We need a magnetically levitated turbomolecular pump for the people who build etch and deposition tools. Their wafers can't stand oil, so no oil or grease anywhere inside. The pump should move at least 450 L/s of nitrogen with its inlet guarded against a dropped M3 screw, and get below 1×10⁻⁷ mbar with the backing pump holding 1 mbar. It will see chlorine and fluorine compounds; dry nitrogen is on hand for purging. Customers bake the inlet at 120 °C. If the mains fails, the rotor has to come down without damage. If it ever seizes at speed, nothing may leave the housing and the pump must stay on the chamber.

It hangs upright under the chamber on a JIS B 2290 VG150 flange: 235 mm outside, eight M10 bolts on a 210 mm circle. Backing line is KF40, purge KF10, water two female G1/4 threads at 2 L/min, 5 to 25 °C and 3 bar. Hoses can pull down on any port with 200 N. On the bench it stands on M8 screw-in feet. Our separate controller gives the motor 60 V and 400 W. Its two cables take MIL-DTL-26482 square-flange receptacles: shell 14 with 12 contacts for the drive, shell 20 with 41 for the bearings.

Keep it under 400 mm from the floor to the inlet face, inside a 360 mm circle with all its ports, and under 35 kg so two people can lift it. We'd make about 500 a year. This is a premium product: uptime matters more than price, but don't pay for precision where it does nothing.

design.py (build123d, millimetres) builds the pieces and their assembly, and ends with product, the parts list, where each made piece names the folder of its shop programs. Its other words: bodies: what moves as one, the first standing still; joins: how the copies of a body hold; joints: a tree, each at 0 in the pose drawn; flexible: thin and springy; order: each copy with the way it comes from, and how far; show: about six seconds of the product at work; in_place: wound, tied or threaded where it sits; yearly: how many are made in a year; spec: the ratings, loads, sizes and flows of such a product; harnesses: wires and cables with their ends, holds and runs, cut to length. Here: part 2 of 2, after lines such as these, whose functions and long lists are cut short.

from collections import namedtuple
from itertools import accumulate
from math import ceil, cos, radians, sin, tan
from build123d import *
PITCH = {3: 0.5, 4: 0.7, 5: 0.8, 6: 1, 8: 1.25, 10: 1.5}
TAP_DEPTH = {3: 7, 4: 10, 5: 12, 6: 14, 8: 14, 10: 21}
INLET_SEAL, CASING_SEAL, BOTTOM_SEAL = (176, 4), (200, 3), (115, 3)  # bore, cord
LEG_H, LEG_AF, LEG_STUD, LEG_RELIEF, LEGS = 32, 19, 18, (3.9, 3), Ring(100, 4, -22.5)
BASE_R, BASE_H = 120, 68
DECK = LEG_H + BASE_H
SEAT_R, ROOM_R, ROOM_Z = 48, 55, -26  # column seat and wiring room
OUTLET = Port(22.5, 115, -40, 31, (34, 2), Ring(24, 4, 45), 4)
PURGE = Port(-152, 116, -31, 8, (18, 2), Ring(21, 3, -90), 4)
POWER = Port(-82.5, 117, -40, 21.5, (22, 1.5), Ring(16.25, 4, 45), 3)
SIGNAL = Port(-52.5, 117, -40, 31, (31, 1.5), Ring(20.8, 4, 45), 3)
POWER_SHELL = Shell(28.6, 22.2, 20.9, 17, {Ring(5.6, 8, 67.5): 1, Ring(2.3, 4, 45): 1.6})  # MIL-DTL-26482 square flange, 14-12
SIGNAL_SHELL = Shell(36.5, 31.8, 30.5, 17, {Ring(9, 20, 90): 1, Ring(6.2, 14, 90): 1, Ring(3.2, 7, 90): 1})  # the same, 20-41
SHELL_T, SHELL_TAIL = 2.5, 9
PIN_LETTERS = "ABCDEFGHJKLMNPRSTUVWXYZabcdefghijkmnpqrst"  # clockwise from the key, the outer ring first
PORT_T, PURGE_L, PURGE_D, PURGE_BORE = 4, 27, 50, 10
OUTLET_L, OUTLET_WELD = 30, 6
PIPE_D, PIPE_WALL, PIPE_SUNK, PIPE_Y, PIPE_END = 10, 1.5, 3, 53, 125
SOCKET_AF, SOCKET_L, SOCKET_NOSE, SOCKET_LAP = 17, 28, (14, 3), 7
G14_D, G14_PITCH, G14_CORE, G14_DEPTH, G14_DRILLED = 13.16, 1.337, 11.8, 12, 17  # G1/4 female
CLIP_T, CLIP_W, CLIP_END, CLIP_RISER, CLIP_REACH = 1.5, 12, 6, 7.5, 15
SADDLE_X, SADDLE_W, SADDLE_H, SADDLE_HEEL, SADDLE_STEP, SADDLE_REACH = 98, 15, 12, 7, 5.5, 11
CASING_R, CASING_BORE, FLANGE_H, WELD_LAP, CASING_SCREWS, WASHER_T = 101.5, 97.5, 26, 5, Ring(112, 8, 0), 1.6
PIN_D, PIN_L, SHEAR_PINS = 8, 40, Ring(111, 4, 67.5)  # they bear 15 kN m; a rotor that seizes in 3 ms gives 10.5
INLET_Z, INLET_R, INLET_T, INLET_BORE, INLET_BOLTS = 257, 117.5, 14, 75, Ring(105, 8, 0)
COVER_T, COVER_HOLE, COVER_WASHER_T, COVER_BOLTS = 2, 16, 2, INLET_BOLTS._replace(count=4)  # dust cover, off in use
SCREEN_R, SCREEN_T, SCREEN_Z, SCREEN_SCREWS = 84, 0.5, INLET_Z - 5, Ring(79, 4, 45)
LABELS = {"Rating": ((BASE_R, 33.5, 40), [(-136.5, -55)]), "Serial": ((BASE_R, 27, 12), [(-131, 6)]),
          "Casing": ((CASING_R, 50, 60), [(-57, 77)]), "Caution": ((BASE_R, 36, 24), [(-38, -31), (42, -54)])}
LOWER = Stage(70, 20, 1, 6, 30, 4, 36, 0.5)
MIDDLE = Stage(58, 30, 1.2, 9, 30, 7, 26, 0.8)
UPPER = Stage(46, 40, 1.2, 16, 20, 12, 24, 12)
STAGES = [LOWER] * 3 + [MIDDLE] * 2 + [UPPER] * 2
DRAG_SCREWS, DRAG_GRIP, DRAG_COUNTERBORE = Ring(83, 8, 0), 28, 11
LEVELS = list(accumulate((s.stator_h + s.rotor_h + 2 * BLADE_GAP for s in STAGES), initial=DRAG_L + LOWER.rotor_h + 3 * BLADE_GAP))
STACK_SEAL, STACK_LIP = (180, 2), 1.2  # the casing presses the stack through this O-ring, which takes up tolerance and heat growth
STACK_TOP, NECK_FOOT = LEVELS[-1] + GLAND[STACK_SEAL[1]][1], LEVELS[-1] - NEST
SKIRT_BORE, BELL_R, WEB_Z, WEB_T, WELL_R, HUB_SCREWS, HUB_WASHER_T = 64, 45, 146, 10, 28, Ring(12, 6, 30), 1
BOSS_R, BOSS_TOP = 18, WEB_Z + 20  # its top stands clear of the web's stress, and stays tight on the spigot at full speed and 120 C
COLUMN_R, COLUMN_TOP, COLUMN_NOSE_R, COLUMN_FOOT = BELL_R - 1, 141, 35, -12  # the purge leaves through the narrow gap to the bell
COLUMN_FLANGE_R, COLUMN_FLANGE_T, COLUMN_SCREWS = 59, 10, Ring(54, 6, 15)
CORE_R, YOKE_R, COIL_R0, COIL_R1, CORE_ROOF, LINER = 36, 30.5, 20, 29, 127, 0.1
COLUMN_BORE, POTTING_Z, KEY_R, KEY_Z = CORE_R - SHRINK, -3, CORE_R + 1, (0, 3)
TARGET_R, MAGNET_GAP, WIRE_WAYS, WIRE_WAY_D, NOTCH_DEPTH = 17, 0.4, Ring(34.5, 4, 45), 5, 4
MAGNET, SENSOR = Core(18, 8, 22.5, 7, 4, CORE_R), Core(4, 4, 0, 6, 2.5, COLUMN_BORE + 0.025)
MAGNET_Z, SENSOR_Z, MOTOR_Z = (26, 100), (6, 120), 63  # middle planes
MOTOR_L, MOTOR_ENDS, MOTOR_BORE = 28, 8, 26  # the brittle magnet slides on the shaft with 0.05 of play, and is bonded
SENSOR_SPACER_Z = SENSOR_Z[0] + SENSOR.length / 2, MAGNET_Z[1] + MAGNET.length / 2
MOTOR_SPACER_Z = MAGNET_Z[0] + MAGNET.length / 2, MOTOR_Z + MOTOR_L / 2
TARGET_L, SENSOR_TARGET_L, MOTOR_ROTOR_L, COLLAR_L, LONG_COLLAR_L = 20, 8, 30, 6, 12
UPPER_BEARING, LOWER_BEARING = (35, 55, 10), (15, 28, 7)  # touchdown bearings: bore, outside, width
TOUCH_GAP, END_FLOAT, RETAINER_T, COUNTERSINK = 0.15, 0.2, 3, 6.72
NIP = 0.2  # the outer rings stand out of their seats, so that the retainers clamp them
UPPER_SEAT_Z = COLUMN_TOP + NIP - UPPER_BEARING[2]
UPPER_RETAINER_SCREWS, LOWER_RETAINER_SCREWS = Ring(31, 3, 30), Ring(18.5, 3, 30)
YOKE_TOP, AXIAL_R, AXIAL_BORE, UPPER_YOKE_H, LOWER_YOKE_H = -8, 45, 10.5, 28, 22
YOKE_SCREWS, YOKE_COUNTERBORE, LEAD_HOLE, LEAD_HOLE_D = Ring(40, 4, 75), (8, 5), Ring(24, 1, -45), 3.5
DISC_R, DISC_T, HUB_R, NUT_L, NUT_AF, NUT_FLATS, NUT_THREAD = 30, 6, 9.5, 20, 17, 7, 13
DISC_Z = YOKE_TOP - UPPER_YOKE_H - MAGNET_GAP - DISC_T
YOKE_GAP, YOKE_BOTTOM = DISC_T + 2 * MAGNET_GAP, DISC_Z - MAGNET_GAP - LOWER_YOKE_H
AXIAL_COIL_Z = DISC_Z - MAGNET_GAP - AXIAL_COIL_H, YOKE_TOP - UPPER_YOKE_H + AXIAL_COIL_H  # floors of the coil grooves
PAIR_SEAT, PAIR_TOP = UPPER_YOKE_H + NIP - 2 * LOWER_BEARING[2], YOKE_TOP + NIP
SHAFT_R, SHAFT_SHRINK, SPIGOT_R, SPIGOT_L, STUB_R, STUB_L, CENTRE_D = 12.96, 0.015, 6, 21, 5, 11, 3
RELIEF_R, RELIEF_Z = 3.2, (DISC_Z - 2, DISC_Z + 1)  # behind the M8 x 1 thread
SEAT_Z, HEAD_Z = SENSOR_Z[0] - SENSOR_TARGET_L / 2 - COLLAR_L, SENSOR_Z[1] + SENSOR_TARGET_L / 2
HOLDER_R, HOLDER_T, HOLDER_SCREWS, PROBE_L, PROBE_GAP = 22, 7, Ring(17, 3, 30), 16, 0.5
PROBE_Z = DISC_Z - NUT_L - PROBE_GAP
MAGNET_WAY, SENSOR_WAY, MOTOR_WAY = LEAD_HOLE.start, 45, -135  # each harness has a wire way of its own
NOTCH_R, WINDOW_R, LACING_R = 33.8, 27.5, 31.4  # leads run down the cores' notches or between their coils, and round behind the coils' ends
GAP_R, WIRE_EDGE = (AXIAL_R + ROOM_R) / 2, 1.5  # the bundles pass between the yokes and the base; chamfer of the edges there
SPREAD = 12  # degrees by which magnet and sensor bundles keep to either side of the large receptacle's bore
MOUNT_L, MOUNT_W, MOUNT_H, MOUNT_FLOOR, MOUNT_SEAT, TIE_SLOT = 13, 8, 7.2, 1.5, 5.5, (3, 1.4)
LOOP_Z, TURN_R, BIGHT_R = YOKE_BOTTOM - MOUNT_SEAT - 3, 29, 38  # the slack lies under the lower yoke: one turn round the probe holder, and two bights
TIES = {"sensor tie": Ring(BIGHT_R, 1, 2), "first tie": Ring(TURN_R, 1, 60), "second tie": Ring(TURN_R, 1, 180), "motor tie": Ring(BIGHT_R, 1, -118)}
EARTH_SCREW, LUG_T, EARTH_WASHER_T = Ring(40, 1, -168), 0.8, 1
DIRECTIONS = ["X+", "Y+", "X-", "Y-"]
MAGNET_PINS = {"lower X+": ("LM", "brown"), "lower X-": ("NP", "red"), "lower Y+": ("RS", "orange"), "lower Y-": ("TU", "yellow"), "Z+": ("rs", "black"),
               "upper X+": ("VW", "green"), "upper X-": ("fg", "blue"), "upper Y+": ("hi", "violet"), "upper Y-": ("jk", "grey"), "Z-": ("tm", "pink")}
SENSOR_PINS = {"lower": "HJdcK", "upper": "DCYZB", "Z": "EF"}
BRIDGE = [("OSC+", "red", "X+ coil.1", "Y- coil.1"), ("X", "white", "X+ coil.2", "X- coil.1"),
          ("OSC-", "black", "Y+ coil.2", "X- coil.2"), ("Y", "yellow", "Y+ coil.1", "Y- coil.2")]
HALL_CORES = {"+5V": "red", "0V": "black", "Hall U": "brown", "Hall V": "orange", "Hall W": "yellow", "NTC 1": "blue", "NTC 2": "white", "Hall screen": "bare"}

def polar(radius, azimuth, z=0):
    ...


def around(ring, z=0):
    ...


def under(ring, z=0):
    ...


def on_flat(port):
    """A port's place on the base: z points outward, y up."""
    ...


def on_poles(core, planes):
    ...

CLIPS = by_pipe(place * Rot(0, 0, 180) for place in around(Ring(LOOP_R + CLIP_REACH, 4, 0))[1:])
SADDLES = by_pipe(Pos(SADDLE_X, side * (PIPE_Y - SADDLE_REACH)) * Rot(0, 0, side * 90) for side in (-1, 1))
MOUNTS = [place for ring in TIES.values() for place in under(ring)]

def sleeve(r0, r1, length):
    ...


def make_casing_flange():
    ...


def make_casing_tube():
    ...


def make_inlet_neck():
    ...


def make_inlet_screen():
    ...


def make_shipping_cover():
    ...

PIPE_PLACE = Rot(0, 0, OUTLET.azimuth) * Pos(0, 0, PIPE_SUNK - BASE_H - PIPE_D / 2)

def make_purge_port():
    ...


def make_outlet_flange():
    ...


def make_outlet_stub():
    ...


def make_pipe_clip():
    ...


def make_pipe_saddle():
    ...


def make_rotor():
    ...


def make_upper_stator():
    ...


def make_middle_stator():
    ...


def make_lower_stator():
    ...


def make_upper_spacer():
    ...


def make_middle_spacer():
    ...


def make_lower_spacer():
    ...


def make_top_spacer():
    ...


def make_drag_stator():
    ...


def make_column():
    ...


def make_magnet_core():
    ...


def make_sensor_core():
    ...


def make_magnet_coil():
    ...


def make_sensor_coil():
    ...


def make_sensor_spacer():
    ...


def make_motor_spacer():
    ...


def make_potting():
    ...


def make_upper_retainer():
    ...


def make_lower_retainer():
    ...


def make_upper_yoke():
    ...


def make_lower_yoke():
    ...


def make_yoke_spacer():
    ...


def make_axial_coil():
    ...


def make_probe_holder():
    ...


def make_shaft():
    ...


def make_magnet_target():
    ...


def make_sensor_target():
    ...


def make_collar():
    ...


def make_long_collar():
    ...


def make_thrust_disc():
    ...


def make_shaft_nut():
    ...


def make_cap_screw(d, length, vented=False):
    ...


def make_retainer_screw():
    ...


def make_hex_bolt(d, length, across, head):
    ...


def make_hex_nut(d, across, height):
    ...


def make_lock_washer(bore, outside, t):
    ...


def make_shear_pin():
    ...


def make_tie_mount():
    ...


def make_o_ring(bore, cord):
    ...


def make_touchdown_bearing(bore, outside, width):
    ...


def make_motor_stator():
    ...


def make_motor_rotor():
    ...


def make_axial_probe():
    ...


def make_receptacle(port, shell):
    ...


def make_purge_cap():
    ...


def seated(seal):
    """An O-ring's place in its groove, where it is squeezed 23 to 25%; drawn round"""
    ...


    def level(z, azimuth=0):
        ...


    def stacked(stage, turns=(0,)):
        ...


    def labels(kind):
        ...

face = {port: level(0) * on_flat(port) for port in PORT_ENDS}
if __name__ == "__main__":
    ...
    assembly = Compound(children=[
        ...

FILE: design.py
        *(level(0) * CLIPS * make_pipe_clip()),  # Pipe clip
        *(level(-CLIP_T) * CLIPS * make_cap_screw(4, 10)),  # Clip screw
        *(level(0) * SADDLES * make_pipe_saddle()),  # Pipe saddle
        *(level(-SADDLE_H) * SADDLES * make_cap_screw(4, 20)),  # Saddle screw
        face[OUTLET] * make_outlet_stub(),  # Outlet stub-1
        face[OUTLET] * Pos(0, 0, OUTLET_L) * make_outlet_flange(),  # Outlet flange-1
        face[OUTLET] * seated(OUTLET.seal) * make_o_ring(*OUTLET.seal),  # Outlet O-ring-1
        face[PURGE] * make_purge_port(),  # Purge port-1
        face[PURGE] * Pos(0, 0, PURGE_L) * make_purge_cap(),  # Purge cap-1
        *([face[PURGE] * place for place in around(PURGE.screws, PORT_T)] * make_cap_screw(4, 12)),  # Purge screw
        *([face[OUTLET] * place * Rot(0, 0, 30) for place in around(OUTLET.screws, PORT_T)] * make_hex_bolt(4, 12, across=7, head=2.8)),  # Outlet bolt
        face[PURGE] * seated(PURGE.seal) * make_o_ring(*PURGE.seal),  # Small O-ring-1
        face[POWER] * seated(POWER.seal) * make_o_ring(*POWER.seal),  # Power O-ring-1
        face[SIGNAL] * seated(SIGNAL.seal) * make_o_ring(*SIGNAL.seal),  # Receptacle O-ring-1
        face[POWER] * make_receptacle(POWER, POWER_SHELL),  # Motor connector-1
        face[SIGNAL] * make_receptacle(SIGNAL, SIGNAL_SHELL),  # Control connector-1
        *([face[port] * place for port in (POWER, SIGNAL) for place in around(port.screws, SHELL_T)] * make_cap_screw(3, 8)),  # Connector screw
        level(0) * make_column(),  # Column-1
        *(around(COLUMN_SCREWS, DECK + COLUMN_FLANGE_T) * make_cap_screw(5, 20, vented=True)),  # Column screw
        *([level(z) for z in MAGNET_Z] * make_magnet_core()),  # Magnet core
        *(level(0) * on_poles(MAGNET, MAGNET_Z) * make_magnet_coil()),  # Magnet coil
        *([level(z) for z in SENSOR_Z] * make_sensor_core()),  # Sensor core
        *(level(0) * on_poles(SENSOR, SENSOR_Z) * make_sensor_coil()),  # Sensor coil
        level(MOTOR_Z) * make_motor_stator(),  # Motor stator-1
        *([level(z) for z in SENSOR_SPACER_Z] * make_sensor_spacer()),  # Sensor spacer
        *([level(z) for z in MOTOR_SPACER_Z] * make_motor_spacer()),  # Motor spacer
        level(0) * make_potting(),  # Potting-1
        level(UPPER_SEAT_Z) * make_touchdown_bearing(*UPPER_BEARING),  # Upper touchdown bearing-1
        level(COLUMN_TOP + NIP) * make_upper_retainer(),  # Upper retainer-1
        *([level(PAIR_TOP - n * LOWER_BEARING[2]) for n in (2, 1)] * make_touchdown_bearing(*LOWER_BEARING)),  # Lower touchdown bearing
        level(PAIR_TOP) * make_lower_retainer(),  # Lower retainer-1
        *(around(UPPER_RETAINER_SCREWS, DECK + COLUMN_TOP + NIP + RETAINER_T) * make_retainer_screw()),  # Retainer screw
        *(around(LOWER_RETAINER_SCREWS, DECK + PAIR_TOP + RETAINER_T) * make_retainer_screw()),  # Retainer screw
        level(YOKE_TOP - UPPER_YOKE_H) * make_upper_yoke(),  # Upper yoke-1
        level(DISC_Z - MAGNET_GAP) * make_yoke_spacer(),  # Yoke spacer-1
        level(DISC_Z - MAGNET_GAP) * make_lower_yoke(),  # Lower yoke-1
        *([level(AXIAL_COIL_Z[0]), level(AXIAL_COIL_Z[1]) * Rot(180, 0, 0)] * make_axial_coil()),  # Axial coil
        *(under(YOKE_SCREWS, DECK + YOKE_BOTTOM + YOKE_COUNTERBORE[1]) * make_cap_screw(4, 60)),  # Yoke screw
        *(under(EARTH_SCREW, DECK + YOKE_BOTTOM - LUG_T) * make_lock_washer(3.1, 5.6, EARTH_WASHER_T)),  # Earth washer
        *(under(EARTH_SCREW, DECK + YOKE_BOTTOM - LUG_T - EARTH_WASHER_T) * make_cap_screw(3, 6)),  # Earth screw
        *(level(YOKE_BOTTOM) * MOUNTS * make_tie_mount()),  # Tie mount
        *(level(YOKE_BOTTOM - MOUNT_FLOOR) * MOUNTS * make_cap_screw(3, 6)),  # Mount screw
        level(YOKE_BOTTOM) * make_probe_holder(),  # Probe holder-1
        *(under(HOLDER_SCREWS, DECK + YOKE_BOTTOM - HOLDER_T) * make_cap_screw(3, 12)),  # Holder screw
        level(PROBE_Z) * make_axial_probe(),  # Axial sensor-1
        level(YOKE_BOTTOM - HOLDER_T) * Rot(180, 0, 0) * make_hex_nut(8, across=13, height=4),  # Probe nut-1
        level(0) * make_shaft(),  # Shaft-1
        *([level(z - TARGET_L / 2) for z in MAGNET_Z] * make_magnet_target()),  # Magnet target
        *([level(z - SENSOR_TARGET_L / 2) for z in SENSOR_Z] * make_sensor_target()),  # Sensor target
        *([level(z) for z in (SEAT_Z, SENSOR_Z[0] + SENSOR_TARGET_L / 2, MAGNET_Z[1] + TARGET_L / 2)] * make_collar()),  # Collar
        *([level(z) for z in (MAGNET_Z[0] + TARGET_L / 2, MOTOR_Z + MOTOR_ROTOR_L / 2)] * make_long_collar()),  # Long collar
        level(MOTOR_Z - MOTOR_ROTOR_L / 2) * make_motor_rotor(),  # Motor rotor-1
        level(DISC_Z) * make_thrust_disc(),  # Thrust disc-1
        level(DISC_Z) * make_shaft_nut(),  # Shaft nut-1
        level(0) * make_rotor(),  # Rotor-1
        *(around(HUB_SCREWS, DECK + BOSS_TOP) * sleeve(2.65, 5, HUB_WASHER_T)),  # Hub washer
        *(around(HUB_SCREWS, DECK + BOSS_TOP + HUB_WASHER_T) * make_cap_screw(5, 30, vented=True)),  # Hub screw
        level(0) * make_drag_stator(),  # Drag stator-1
        *(around(DRAG_SCREWS, DECK + DRAG_GRIP) * make_cap_screw(6, 40, vented=True)),  # Drag screw
        *(stacked(LOWER, (0, 180)) * make_lower_stator()),  # Lower stator
        *(stacked(MIDDLE, (0, 180)) * make_middle_stator()),  # Middle stator
        *(stacked(UPPER, (0, 180)) * make_upper_stator()),  # Upper stator
        *(stacked(LOWER) * make_lower_spacer()),  # Lower spacer
        *(stacked(MIDDLE) * make_middle_spacer()),  # Middle spacer
        level(LEVELS[-3]) * make_upper_spacer(),  # Upper spacer-1
        level(LEVELS[-2]) * make_top_spacer(),  # Top spacer-1
        level(STACK_TOP) * seated(STACK_SEAL) * make_o_ring(*STACK_SEAL),  # Stack O-ring-1
        *(around(SHEAR_PINS, DECK - PIN_L / 2) * make_shear_pin()),  # Shear pin
        level(0) * seated(CASING_SEAL) * make_o_ring(*CASING_SEAL),  # Casing O-ring-1
        level(0) * make_casing_flange(),  # Casing flange-1
        level(0) * make_casing_tube(),  # Casing tube-1
        level(0) * make_inlet_neck(),  # Inlet neck-1
        *(around(CASING_SCREWS, DECK + FLANGE_H) * make_lock_washer(6.1, 9.9, WASHER_T)),  # Lock washer
        *(around(CASING_SCREWS, DECK + FLANGE_H + WASHER_T) * make_cap_screw(6, 40)),  # Casing screw
        level(SCREEN_Z) * make_inlet_screen(),  # Inlet screen-1
        *(around(SCREEN_SCREWS, DECK + SCREEN_Z + SCREEN_T) * make_cap_screw(3, 6, vented=True)),  # Screen screw
        level(INLET_Z) * seated(INLET_SEAL) * make_o_ring(*INLET_SEAL),  # Inlet O-ring-1
        level(INLET_Z) * make_shipping_cover(),  # Shipping cover-1
        *(around(COVER_BOLTS, DECK + INLET_Z) * sleeve(5.25, 7.5, COVER_T)),  # Cover ring
        *((around(COVER_BOLTS, DECK + INLET_Z + COVER_T) + under(COVER_BOLTS, DECK + INLET_Z - INLET_T)) * sleeve(5.25, 10, COVER_WASHER_T)),  # Cover washer
        *(around(COVER_BOLTS, DECK + INLET_Z + COVER_T + COVER_WASHER_T) * make_hex_bolt(10, 30, across=16, head=6.4)),  # Cover bolt
        *(under(COVER_BOLTS, DECK + INLET_Z - INLET_T - COVER_WASHER_T) * make_hex_nut(10, across=16, height=8.4)),  # Cover nut
        *labels("Rating"),  # Rating label
        *labels("Serial"),  # Serial label
        *labels("Casing"),  # Casing label
        *labels("Caution"),  # Caution label
    ])


# ---------------------------------------------------------------- product
def copies(name, last, first=1):
    return [f"{name}-{n}" for n in range(first, last + 1)]


def put(names, way=(0, 0, 1), travel=70):
    return {"put": [names] if isinstance(names, str) else names, "from": list(way), "travel": travel}


def group(name, first, *steps):
    return {"group": name, "steps": [{"put": [first]}, *steps]}


def wound_core(kind, core, n):
    """The coils go on the poles from the bore; then the core goes on the stack."""
    coils = [put(f"{kind} coil-{(n - 1) * core.poles + i + 1}", polar(-1, core.start + 360 / core.poles * i), 16) for i in range(core.poles)]
    return group(f"{kind} {n}", f"{kind} core-{n}", *coils), put(f"@{kind} {n}")


def stack_steps():
    for i, stage in enumerate(STAGES):
        kind, n = {LOWER: "Lower", MIDDLE: "Middle", UPPER: "Upper"}[stage], STAGES[:i + 1].count(stage)
        yield put(f"{kind} stator-{2 * n - 1}", polar(1, 90 * i + 90), 110)
        yield put(f"{kind} stator-{2 * n}", polar(1, 90 * i - 90), 110)
        yield put(f"{kind} spacer-{n}" if i < len(STAGES) - 1 else "Top spacer-1", travel=150)


def spot(r, azimuth, z):
    return polar(r, azimuth, DECK + z)


def arc(r, start, end, z=LOOP_Z):
    steps = ceil(abs(end - start) / 15)
    return [spot(r, start + (end - start) * i / steps, z) for i in range(1, steps)]


def drop(r, way, foot, foot_r=GAP_R):
    """From the resin through the upper yoke's slot, and down beside the lower yoke to the azimuth foot."""
    return [spot(r, way, COLUMN_FOOT), spot(GAP_R + 1, way, ROOM_Z - 10), spot(foot_r, foot, LOOP_Z)]


def rise(port, foot, foot_r=GAP_R):
    """From under the lower yoke up into a receptacle's bore."""
    return [spot(foot_r, foot, LOOP_Z), spot(GAP_R, foot, port.z + 3)]


def dressed(via, **cover):
    return {"via": via, "dressed": True, **cover}


def ties(*names):
    """Closed last, when the receptacles are on and the slack is drawn back."""
    return {name: {"tie": f"Tie mount-{n + 1}", "at": spot(ring.radius, ring.start, LOOP_Z), "along": polar(1, ring.start + 90), "after": "Earth screw-1"}
            for n, (name, ring) in enumerate(TIES.items()) if name in names}


def potted(r, way):
    """The resin's face is the strain relief of all joints in the column."""
    return {"by": "glue", "on": "Potting-1", "at": spot(r, way, POTTING_Z), "along": BELOW, "after": "Potting-1"}


def leads(copy, r, azimuth, z, out=(0, 0, -1), by="lead", pitch=1.1):
    return {"on": copy, "by": by, "at": spot(r, azimuth, z), "out": out, "row": polar(1, azimuth + 90), "pitch": pitch}


def solder_cups(copy, port, shell, letters, amps, aside=0):
    """The tails are threaded out through the bore and the O-ring, and soldered while the receptacle is held off."""
    back = Pos(0, 0, DECK) * on_flat(port) * Pos(0, 0, -SHELL_TAIL)
    cups = [back * Pos(polar(ring.radius, ring.start - 360 / ring.count * i)) for ring in shell.pins for i in range(ring.count)]
    return {"on": copy, "by": "solder", "at": list((back * Pos(aside, 0)).position), "out": polar(-1, port.azimuth), "amps": amps, "fitted_in_place": True,
            "pins": {letter: list(cup.position) for letter, cup in zip(PIN_LETTERS, cups) if letter in letters}}


def ring_wiring(harness, level, kind, core, way, tail_z, z, **tack):
    """Two laced arms go round from the wire way, each to the coils of two directions. A coil's start is its pin 1."""
    first = ("lower", "upper").index(level) * core.poles + 1
    for side in (-1, 1):
        last, start = level, way
        for azimuth in (way + side * 45, way + side * 135):
            name, lacing = f"{level} {DIRECTIONS[azimuth // 90]}", azimuth - side * (MAGNET.start - core.start)
            harness["holds"][name] = {"at": spot(LACING_R, lacing, z), "along": polar(1, lacing + 90), **tack}
            harness["runs"].append(dressed([last, *arc(LACING_R, start, lacing, z), name]))
            north = core.start if azimuth % 180 else -core.start  # like poles flank each notch, so no flux has to pass it
            for coil, pole in ({"N": azimuth + north, "S": azimuth - north} if core == MAGNET else {"coil": azimuth}).items():
                copy = f"{kind} coil-{first + int(pole % 360 * core.poles / 360)}"
                harness["ends"][f"{name} {coil}"] = leads(copy, COIL_R1, pole, tail_z, polar(1, pole), "solder", 2)
                harness["runs"].append([name, 16, f"{name} {coil}"])
            last, start = name, lacing


def magnet_harness():
    """Two leads to each of the ten electromagnets; a radial one is two coils whose ends are linked."""
    way, hole, foot_r, pair_z = MAGNET_WAY, LEAD_HOLE.radius, GAP_R - 2, LOOP_Z + 5  # the axial magnets' pairs lie over the trunk
    trunk = ["resin", *drop(WINDOW_R, way - 1.5, SIGNAL.azimuth, foot_r), *arc(TURN_R - 2, -15, 45), "first tie", *arc(TURN_R, 60, 180), "second tie",
             *arc(TURN_R - 2, -165, -105), *rise(SIGNAL, SIGNAL.azimuth - SPREAD, foot_r), "control"]
    upper_pair = ["Z+", spot(hole, way, -19), spot(34, way + 5.5, -20), spot(43, way + 4, -33), spot(47, way + 3, -36), spot(47.5, way - 1, pair_z),
                  *arc(TURN_R - 1, -15, 45, pair_z), "first tie"]
    lower_pair = ["Z-", spot(hole, way, pair_z), *arc(hole + 0.5, way, 45, pair_z), "first tie"]
    harness = {
        "name": "Magnets", "after": "@Sensor 2", "wires": [],
        "ends": {"control": solder_cups("Control connector-1", SIGNAL, SIGNAL_SHELL, "".join(pins for pins, _ in MAGNET_PINS.values()), 5, -4),
                 "Z-": leads("Axial coil-1", hole, way, AXIAL_COIL_Z[0], BELOW, "solder"),
                 "Z+": leads("Axial coil-2", hole, way, AXIAL_COIL_Z[1], (0, 0, 1), "solder")},
        "holds": {"resin": potted(WINDOW_R, way), **ties("first tie", "second tie")},
        "runs": [dressed(["upper", spot(NOTCH_R, way, 13), spot(WINDOW_R, way, 11), "lower", "resin"]), dressed(trunk, cover="white braid"),
                 dressed(upper_pair, cover="white sleeve"), dressed(lower_pair, cover="white sleeve")]}
    for level, z, r in zip(("lower", "upper"), MAGNET_Z, (WINDOW_R, NOTCH_R)):
        face = z - MAGNET.length / 2
        harness["holds"][level] = {"at": spot(r, way, face - 9), "along": BELOW}
        ring_wiring(harness, level, "Magnet", MAGNET, way, face - 2, face - 5)
    for name, ((feed, back), colour) in MAGNET_PINS.items():
        start, end, amps = (f"{name}.1", f"{name}.2", 1) if "Z" in name else (f"{name} N.1", f"{name} S.1", 2)
        harness["wires"] += [[f"{name} feed", f"control.{feed}", start, f"AWG24 PTFE {colour}", amps],
                             [f"{name} return", f"control.{back}", end, f"AWG24 PTFE {colour}-white", amps]]
        if "Z" not in name:
            harness["wires"].append([f"{name} link", f"{name} N.2", f"{name} S.2", "AWG24 PTFE white", amps])
    return harness


def sensor_harness():
    """Opposite coils lie in series across the oscillator, and their tap gives the position. The screens are earthed at the controller only."""
    way, exit_r = SENSOR_WAY, NOTCH_R - 1.3
    harness = {
        "name": "Sensors", "after": "@Sensor 2", "cables": [],
        "ends": {"control": solder_cups("Control connector-1", SIGNAL, SIGNAL_SHELL, "".join(SENSOR_PINS.values()), 5, 5),
                 "Z": leads("Axial sensor-1", 0, 90, PROBE_Z - PROBE_L)},
        "holds": {"resin": potted(exit_r, way), **ties("sensor tie")},
        "runs": [dressed(["upper", spot(NOTCH_R, way, SENSOR_Z[0]), "resin"]), dressed(["lower", "resin"]),
                 dressed(["resin", *drop(exit_r, way, way), "sensor tie", *rise(SIGNAL, SIGNAL.azimuth + SPREAD), "control"], cover="grey braid"),
                 dressed(["Z", *arc(16, 165, 45, -81), spot(33, 27, -79), "sensor tie"], cover="twisted")],
        "wires": [[f"Z sensor {n + 1}", f"control.{pin}", f"Z.{n + 1}", f"AWG30 PTFE {colour}", 0.05]
                  for n, (pin, colour) in enumerate(zip(SENSOR_PINS["Z"], ("blue", "white")))]}
    for level, z, r, under_face in zip(("lower", "upper"), SENSOR_Z, (exit_r, NOTCH_R), (3, 4)):
        face = z - SENSOR.length / 2
        harness["ends"][level] = {"by": "strip", "at": spot(r, way, face - under_face - 2.5), "along": BELOW}
        ring_wiring(harness, level, "Sensor", SENSOR, way, face - 1.2, face - under_face, by="glue", on=f"Sensor core-{SENSOR_Z.index(z) + 1}")
        cores = [[f"{level} {net}", net, pin, colour, 0.1] for (net, colour, *_), pin in zip([*BRIDGE, ("screen", "bare")], SENSOR_PINS[level])]
        harness["cables"].append({"kind": "4xAWG30 screened PTFE cable", "d": 2.3, "from": level, "to": "control", "cores": cores})
        for net, colour, *tails in BRIDGE:
            chain = [f"{level}.{net}", *[f"{level} {tail}" for tail in tails]]
            harness["wires"] += [[f"{level} {net}", a, b, f"AWG30 PTFE {colour}", 0.1] for a, b in zip(chain, chain[1:])]
    return harness


def motor_harness():
    """The motor's own leads: three phases, and a screened cable from its Hall sensors and thermistor. The earth wire has a crimped ring."""
    way = MOTOR_WAY
    return {
        "name": "Motor", "after": "@Sensor 2",
        "ends": {"power": solder_cups("Motor connector-1", POWER, POWER_SHELL, PIN_LETTERS, 10),
                 "motor": leads("Motor stator-1", WINDOW_R, way, MOTOR_Z - MOTOR_L / 2 - MOTOR_ENDS),
                 "earth": {"on": "Earth screw-1", "by": "ring M3", "at": spot(EARTH_SCREW.radius, EARTH_SCREW.start, YOKE_BOTTOM),
                           "out": polar(1, EARTH_SCREW.start + 120), "row": BELOW}},
        "holds": {"resin": potted(WINDOW_R, way), **ties("motor tie")},
        "runs": [dressed(["motor", "resin"]), ["earth", 24, "motor tie"],
                 {"via": ["resin", 94, *drop(WINDOW_R, way, way - 18), "motor tie"], "cover": "black braid"},
                 dressed(["motor tie", *rise(POWER, POWER.azimuth + 3), "power"], cover="black braid")],
        "wires": [*[[phase, f"power.{pin}", f"motor.{phase}", f"AWG18 PTFE {colour}", 6.7] for phase, pin, colour in zip("UVW", "JKL", ("red", "white", "black"))],
                  ["PE", "power.M", "earth.1", "AWG18 PTFE green-yellow"]],
        "cables": [{"kind": "7xAWG30 screened PTFE cable", "d": 2.6, "from": "motor", "to": "power",
                    "cores": [[net, net, pin, colour, 0.03] for (net, colour), pin in zip(HALL_CORES.items(), PIN_LETTERS)]}]}


def port_point(port, out):
    return polar(port.flat + out, port.azimuth, DECK + port.z)


def thread(male, d, pitch, z0, z1):
    return {"threads": [{"male": male, "d": d, "pitch": pitch, "from": [0, 0, z0], "to": [0, 0, z1]}]}


BELOW = (0, 0, -1)
WATER_MOUTHS = [list((Pos(0, 0, DECK) * PIPE_PLACE * Pos(PIPE_END - SOCKET_LAP + SOCKET_L - 2, y)).position) for y in (-PIPE_Y, PIPE_Y)]
THREADS = {"Leg": thread(True, 10, PITCH[10], LEG_H + LEG_RELIEF[1], LEG_H + LEG_STUD), "Shaft": thread(True, 8, 1, DISC_Z - STUB_L, RELIEF_Z[0]),
           "Shaft nut": thread(False, 8, 1, 0, -NUT_THREAD), "Probe holder": thread(False, 8, 1, 1.5, -HOLDER_T),
           "Water socket": thread(False, G14_D, G14_PITCH, SOCKET_L, SOCKET_L - G14_DEPTH),
           "Base": {"threads": [{"male": False, "d": 10, "pitch": PITCH[10], "from": list(hole.position), "to": list(hole.position + (0, 0, TAP_DEPTH[10]))}
                                for hole in around(LEGS, -BASE_H)]}}
MADE = {("stainless steel 304", "polished stainless steel"): ["Casing flange", "Casing tube", "Inlet neck", "Purge port"],
        ("stainless steel 304", "stainless steel"): ["Inlet screen", "Outlet stub", "Outlet flange", "Leg", "Cooling pipe", "Water socket", "Pipe clip",
                                                     "Sensor spacer", "Motor spacer", "Upper retainer", "Lower retainer", "Yoke spacer"],
        ("stainless steel 316LN", "stainless steel"): ["Collar", "Long collar"],
        ("aluminium 6061-T6", "nickel"): ["Base", "Bottom cover"],
        ("aluminium 6061-T6", "black nickel"): ["Column", "Drag stator", "Upper stator", "Top spacer", "Upper spacer", "Middle spacer", "Lower spacer"],
        ("aluminium 6061-T6", "aluminium"): ["Probe holder", "Pipe saddle"],
        ("aluminium 5052-H32", "black nickel"): ["Middle stator", "Lower stator"],
        ("PC", "clear"): ["Shipping cover"],
        ("aluminium 7075-T6", "black nickel"): ["Rotor"],
        ("alloy steel 42CrMo4", "nickel"): ["Shaft", "Thrust disc", "Shaft nut"],
        ("mild steel S235", "nickel"): ["Upper yoke", "Lower yoke"],
        ("electrical steel NO20", "steel"): ["Magnet core", "Sensor core", "Magnet target", "Sensor target"],
        ("cast epoxy", "black plastic"): ["Potting"],
        ("copper winding", "copper"): ["Magnet coil", "Sensor coil", "Axial coil"]}
SCREWS = {"Casing screw": "ISO4762 M6x40", "Drag screw": "ISO4762 M6x40 vented", "Column screw": "ISO4762 M5x20 vented", "Hub screw": "ISO4762 M5x30 vented",
          "Bottom screw": "ISO4762 M5x16", "Yoke screw": "ISO4762 M4x60", "Purge screw": "ISO4762 M4x12", "Clip screw": "ISO4762 M4x10",
          "Holder screw": "ISO4762 M3x12", "Connector screw": "ISO4762 M3x8", "Screen screw": "ISO4762 M3x6 vented", "Retainer screw": "ISO10642 M3x8",
          "Outlet bolt": "ISO4017 M4x12", "Cover bolt": "ISO4017 M10x30", "Cover nut": "ISO4032 M10", "Cover washer": "ISO7089 M10",
          "Probe nut": "ISO4035 M8x1", "Saddle screw": "ISO4762 M4x20", "Earth screw": "ISO4762 M3x6", "Hub washer": "ISO7089 M5",
          "Mount screw": "ISO4762 M3x6"}
SEALS = {"Inlet": INLET_SEAL, "Casing": CASING_SEAL, "Bottom": BOTTOM_SEAL, "Outlet": OUTLET.seal, "Receptacle": SIGNAL.seal, "Small": PURGE.seal,
         "Power": POWER.seal, "Stack": STACK_SEAL}
MOTOR = "frameless two-pole brushless motor 72 x 28, bore 26, 60 V 400 W, 35000 rpm, Hall sensors and thermistor"
UPPER_RINGS = ["Sensor target-2", "Collar-3", "Magnet target-2", "Long collar-2"]
LOWER_RINGS = ["Long collar-1", "Magnet target-1", "Collar-2", "Sensor target-1", "Collar-1"]
SLEEVES = [*UPPER_RINGS, "Motor rotor-1", *LOWER_RINGS]
WALLS = ["Inlet neck-1", "Casing tube-1", "Casing flange-1", "Base-1", "Outlet stub-1", "Outlet flange-1"]
SWEPT = ["Inlet screen", "Rotor", "Drag stator", "Column", "Top spacer", "Inlet O-ring", "Casing O-ring", "Outlet O-ring", "Stack O-ring",
         "Shaft", "Hub washer", "Hub screw", "Screen screw", "Drag screw", "Column screw",
         *[f"{level} {kind}" for level in ("Upper", "Middle", "Lower") for kind in ("stator", "spacer")]]

product = {
    "name": "Maglev turbomolecular pump",
    "yearly": 500,
    "pieces": {
        **{name: {"folder": name.lower().replace(" ", "_"), "material": material, "finish": finish, **THREADS.get(name, {})}
           for (material, finish), names in MADE.items() for name in names},
        **{name: {"bought": size, "material": "stainless steel A2", "finish": "stainless steel"} for name, size in SCREWS.items()},
        **{f"{name} O-ring": {"bought": f"ORING {bore}x{cord}", "material": "rubber FKM"} for name, (bore, cord) in SEALS.items()},
        **{f"{name} label": {"bought": f"self-adhesive {name.lower()} label", "material": "polyester film", "finish": "white plastic", "grams": 1}
           for name in ("Rating", "Serial", "Casing", "Caution")},
        "Lock washer": {"bought": "spring lock washer M6, DIN 7980, square section, 6.1 x 9.9 x 1.6", "material": "stainless steel", "finish": "stainless steel", "grams": 0.6},
        "Shear pin": {"bought": "hardened dowel pin 8 m6 x 40, steel, ISO 8734", "material": "hardened steel, 60 HRC", "finish": "ground steel", "grams": 15.8},
        "Cover ring": {"bought": "spacer ring 10.5 x 15 x 2", "material": "stainless steel", "finish": "stainless steel", "grams": 1.4},
        "Earth washer": {"bought": "spring lock washer M3, DIN 7980, square section, 3.1 x 5.6 x 1", "material": "stainless steel", "finish": "stainless steel", "grams": 0.1},
        "Tie mount": {"bought": "saddle mount for cable ties, 13 x 8, M3, PEEK", "material": "PEEK", "finish": "#b9a585 plastic", "grams": 0.6},
        "Purge cap": {"bought": "KF10/16 flange protection cap", "material": "LDPE", "finish": "white plastic", "grams": 2, "flexible": True},
        "Motor connector": {"bought": "hermetic square-flange connector, shell 14, 12 pins, 250 V, 4 x 10 A and 8 x 5 A", "material": "stainless steel", "finish": "nickel", "grams": 40},
        "Control connector": {"bought": "hermetic square-flange connector, shell 20, 41 pins, 250 V 5 A", "material": "stainless steel", "finish": "nickel", "grams": 80},
        "Motor stator": {"bought": MOTOR, "material": "laminated silicon steel, copper", "finish": "copper", "grams": 780},
        "Motor rotor": {"bought": MOTOR, "material": "SmCo magnet in a steel sleeve", "finish": "steel", "grams": 90},
        "Axial sensor": {"bought": "inductive gap sensor M8x1 x 16, range 1 mm", "material": "stainless steel", "finish": "stainless steel", "grams": 4,
                         **thread(True, 8, 1, 0, -PROBE_L)},
        "Upper touchdown bearing": {"bought": "full-complement hybrid ball bearing 35 x 55 x 10, dry", "material": "stainless steel 440C", "finish": "steel", "grams": 70},
        "Lower touchdown bearing": {"bought": "full-complement hybrid angular contact bearing 15 x 28 x 7, dry, one of a preloaded face-to-face pair, matched to 0.02 in width",
                                    "material": "stainless steel 440C", "finish": "steel", "grams": 15},
    },
    "bodies": {"frame": ["Base-1"], "rotor": ["Shaft-1", "Rotor-1", "Thrust disc-1", "Shaft nut-1", *SLEEVES, *copies("Hub washer", 6), *copies("Hub screw", 6)]},

    "joins": [
        ["Casing tube-1", "Casing flange-1", "weld"], ["Inlet neck-1", "Casing tube-1", "weld"], ["Outlet flange-1", "Outlet stub-1", "weld"],  # TIG, from inside
        *[[socket, "Cooling pipe-1", "braze"] for socket in copies("Water socket", 2)],
        *[[ring, "Shaft-1", "press"] for ring in [*UPPER_RINGS, *LOWER_RINGS, "Rotor-1"]],  # these and the cores are shrink fits
        ["Motor rotor-1", "Shaft-1", "glue"],  # heat-cured, vacuum-grade epoxy for 150 C; a shrunk collar stands at each end
        *[[core, "Column-1", "press"] for core in ["Motor stator-1", *copies("Magnet core", 2), *copies("Sensor core", 2)]],
        *[[f"{kind} coil-{i + 1}", f"{kind} core-{i // core.poles + 1}", "glue"] for kind, core in (("Magnet", MAGNET), ("Sensor", SENSOR)) for i in range(2 * core.poles)],
        *[[pin, "Base-1", "press"] for pin in copies("Shear pin", 4)],
        ["Potting-1", "Column-1", "glue"], ["Shaft nut-1", "Shaft-1", "glue"],  # the nut, like the screws of hub and spindle, has vacuum-grade thread lock
        ["Axial coil-1", "Lower yoke-1", "glue"], ["Axial coil-2", "Upper yoke-1", "glue"],  # potted, with their leads in the holes
        ["Purge cap-1", "Purge port-1", "snap"], ["Casing label-1", "Casing tube-1", "glue"], ["Serial label-1", "Casing flange-1", "glue"],
        *[[label, "Base-1", "glue"] for label in ["Rating label-1", *copies("Caution label", 2)]],
    ],
    # The rotor floats in five axes, within 0.15 sideways and 0.2 lengthways
    "joints": [{"name": "spin", "type": "hinge", "on": "frame", "moves": "rotor", "at": [0, 0, DECK], "axis": [0, 0, -1]}],
    "order": [
        group("casing", "Casing flange-1", put("Casing tube-1"), put("Inlet neck-1")),
        group("outlet", "Outlet stub-1", put("Outlet flange-1", polar(1, OUTLET.azimuth))),
        group("cooler", "Cooling pipe-1", put(copies("Water socket", 2), polar(1, OUTLET.azimuth))),
        # The upper rings go on at 120 C, the shaft chilled in liquid nitrogen. At room temperature it takes the magnet, then the lower rings at 200 C.
        # The rotor goes on at 120 C, with only the shaft's head chilled. Shaft and rotor are balanced as one, with disc and nut, and never parted
        group("rings", UPPER_RINGS[0], *[put(ring, BELOW) for ring in UPPER_RINGS[1:]]),
        group("shaft", "Shaft-1", *[put(part, BELOW, 200) for part in ("@rings", "Motor rotor-1", *LOWER_RINGS)],
              put("Rotor-1", travel=180), put(copies("Hub washer", 6)), put(copies("Hub screw", 6))),
        group("upper magnet", "Upper yoke-1", put("Axial coil-2", BELOW), put("Lower touchdown bearing-1"), put("Lower touchdown bearing-2"),
              put("Lower retainer-1"), put(copies("Retainer screw", 6, 4))),
        group("lower magnet", "Lower yoke-1", put("Axial coil-1"),
              *[put(part, BELOW) for part in ("Probe holder-1", copies("Holder screw", 3), "Axial sensor-1", "Probe nut-1")]),
        {"group": "cores", "steps": [  # wired, tried and stacked on a mandrel, the leads threaded down; then the hot column goes over them as far as its shoulder
            *wound_core("Sensor", SENSOR, 1), put("Sensor spacer-1"), *wound_core("Magnet", MAGNET, 1), put("Motor spacer-1"), put("Motor stator-1"),
            put("Motor spacer-2"), *wound_core("Magnet", MAGNET, 2), put("Sensor spacer-2"), *wound_core("Sensor", SENSOR, 2)]},
        group("column", "Column-1", put("@cores", BELOW, 160), {"put": ["Potting-1"], "in_place": "poured"},
              put("Upper touchdown bearing-1"), put("Upper retainer-1"), put(copies("Retainer screw", 3))),
        {"put": ["Base-1"]}, put(copies("Shear pin", 4)), put("@column"), put(copies("Column screw", 6)),
        put("Drag stator-1", travel=170), put(copies("Drag screw", 8), travel=100), put("@shaft", travel=220),
        *[put(part, BELOW) for part in ("@upper magnet", "Thrust disc-1", "Shaft nut-1", "Yoke spacer-1", "@lower magnet", copies("Yoke screw", 4),
                                        copies("Tie mount", 4), copies("Mount screw", 4))],
        *[put(part, polar(1, port.azimuth)) for port, parts in (
            (POWER, ["Power O-ring-1", "Motor connector-1", copies("Connector screw", 4)]),
            (SIGNAL, ["Receptacle O-ring-1", "Control connector-1", copies("Connector screw", 8, 5)]),
            (OUTLET, ["Outlet O-ring-1", "@outlet"]),
            (PURGE, ["Small O-ring-1", "Purge port-1", copies("Purge screw", 3), "Purge cap-1"])) for part in parts],
        *[{"put": [f"Outlet bolt-{n + 1}"], "path": [polar(13, OUTLET.azimuth), polar(20, OUTLET.azimuth + side), polar(50, OUTLET.azimuth)]}
          for n, side in enumerate((90, -90, -90, 90))],
        *[put(part, BELOW) for part in ("Earth washer-1", "Earth screw-1", "Bottom O-ring-1", "Bottom cover-1", copies("Bottom screw", 6), "@cooler", copies("Pipe clip", 3),
                                        copies("Clip screw", 3), copies("Pipe saddle", 2), copies("Saddle screw", 2), copies("Leg", 4))],
        *stack_steps(),
        put("Stack O-ring-1"), put("Casing O-ring-1", travel=220), put("@casing", travel=220),
        *[{"put": [f"{name}-{n + 1}"], "path": [[0, 0, 50], polar(80, 45 * n)]} for n in range(8) for name in ("Lock washer", "Casing screw")],
        *[put(part) for part in ("Inlet screen-1", copies("Screen screw", 4), "Inlet O-ring-1", "Shipping cover-1", copies("Cover ring", 4),
                                 copies("Cover washer", 4), copies("Cover bolt", 4))],
        *[{"put": [name], "path": [[0, 0, -15], polar(80, 90 * n)]} for n in range(4) for name in (f"Cover washer-{n + 5}", f"Cover nut-{n + 1}")],
        *[put(f"{kind} label-{n + 1}", polar(1, azimuth + size[1] / 2)) for kind, (size, corners) in LABELS.items() for n, (azimuth, _) in enumerate(corners)],
    ],
    "harnesses": [magnet_harness(), sensor_harness(), motor_harness()],  # a separate controller feeds both connectors, and has the fuses and the speed and heat cut-outs
    "show": [{"move": {"spin": 90}, "seconds": 2}, {"move": {"spin": 1440}, "seconds": 4, "steady": True}],
    "spec": {
        "size": [None, None, 367], "grams": 31000, "rpm": 35000, "volts": 60, "watts": 400, "mbar": 1e-7,
        "bake_c": 120,  # at the inlet only, with the cover off and the water on
        "vacuum": [*WALLS, "Bottom cover-1", "Purge port-1", "Motor connector-1", "Control connector-1"],
        "wetted": [*WALLS, *[f"{name}-1" for name in SWEPT]], "meets": ["N2", "Cl2"],
        "loads": [{"on": part, "newtons": 200, "way": [0, 0, -1]} for part in ("Water socket-1", "Outlet flange-1", "Purge port-1")],
        "mates": [["Inlet neck-1", "VG150 flange", [0, 0, DECK + INLET_Z], [0, 0, 1]], ["Inlet neck-1", "PCD 210"],
                  ["Outlet flange-1", "KF40 flange", port_point(OUTLET, OUTLET_L), polar(1, OUTLET.azimuth)],
                  ["Purge port-1", "KF10 flange", port_point(PURGE, PURGE_L), polar(1, PURGE.azimuth)],
                  *[[socket, "G1/4"] for socket in copies("Water socket", 2)]],
        "flows": [{"of": "vacuum", "in": [0, 0, DECK + INLET_Z - 10], "out": port_point(OUTLET, OUTLET_L - 3), "bore": 4},
                  {"of": "nitrogen", "in": port_point(PURGE, PURGE_L - 3), "out": port_point(OUTLET, OUTLET_L - 3)},  # with the cap off
                  {"of": "water", "bar": 3, "in": WATER_MOUTHS[0], "out": WATER_MOUTHS[1], "bore": 5}],
    },
}
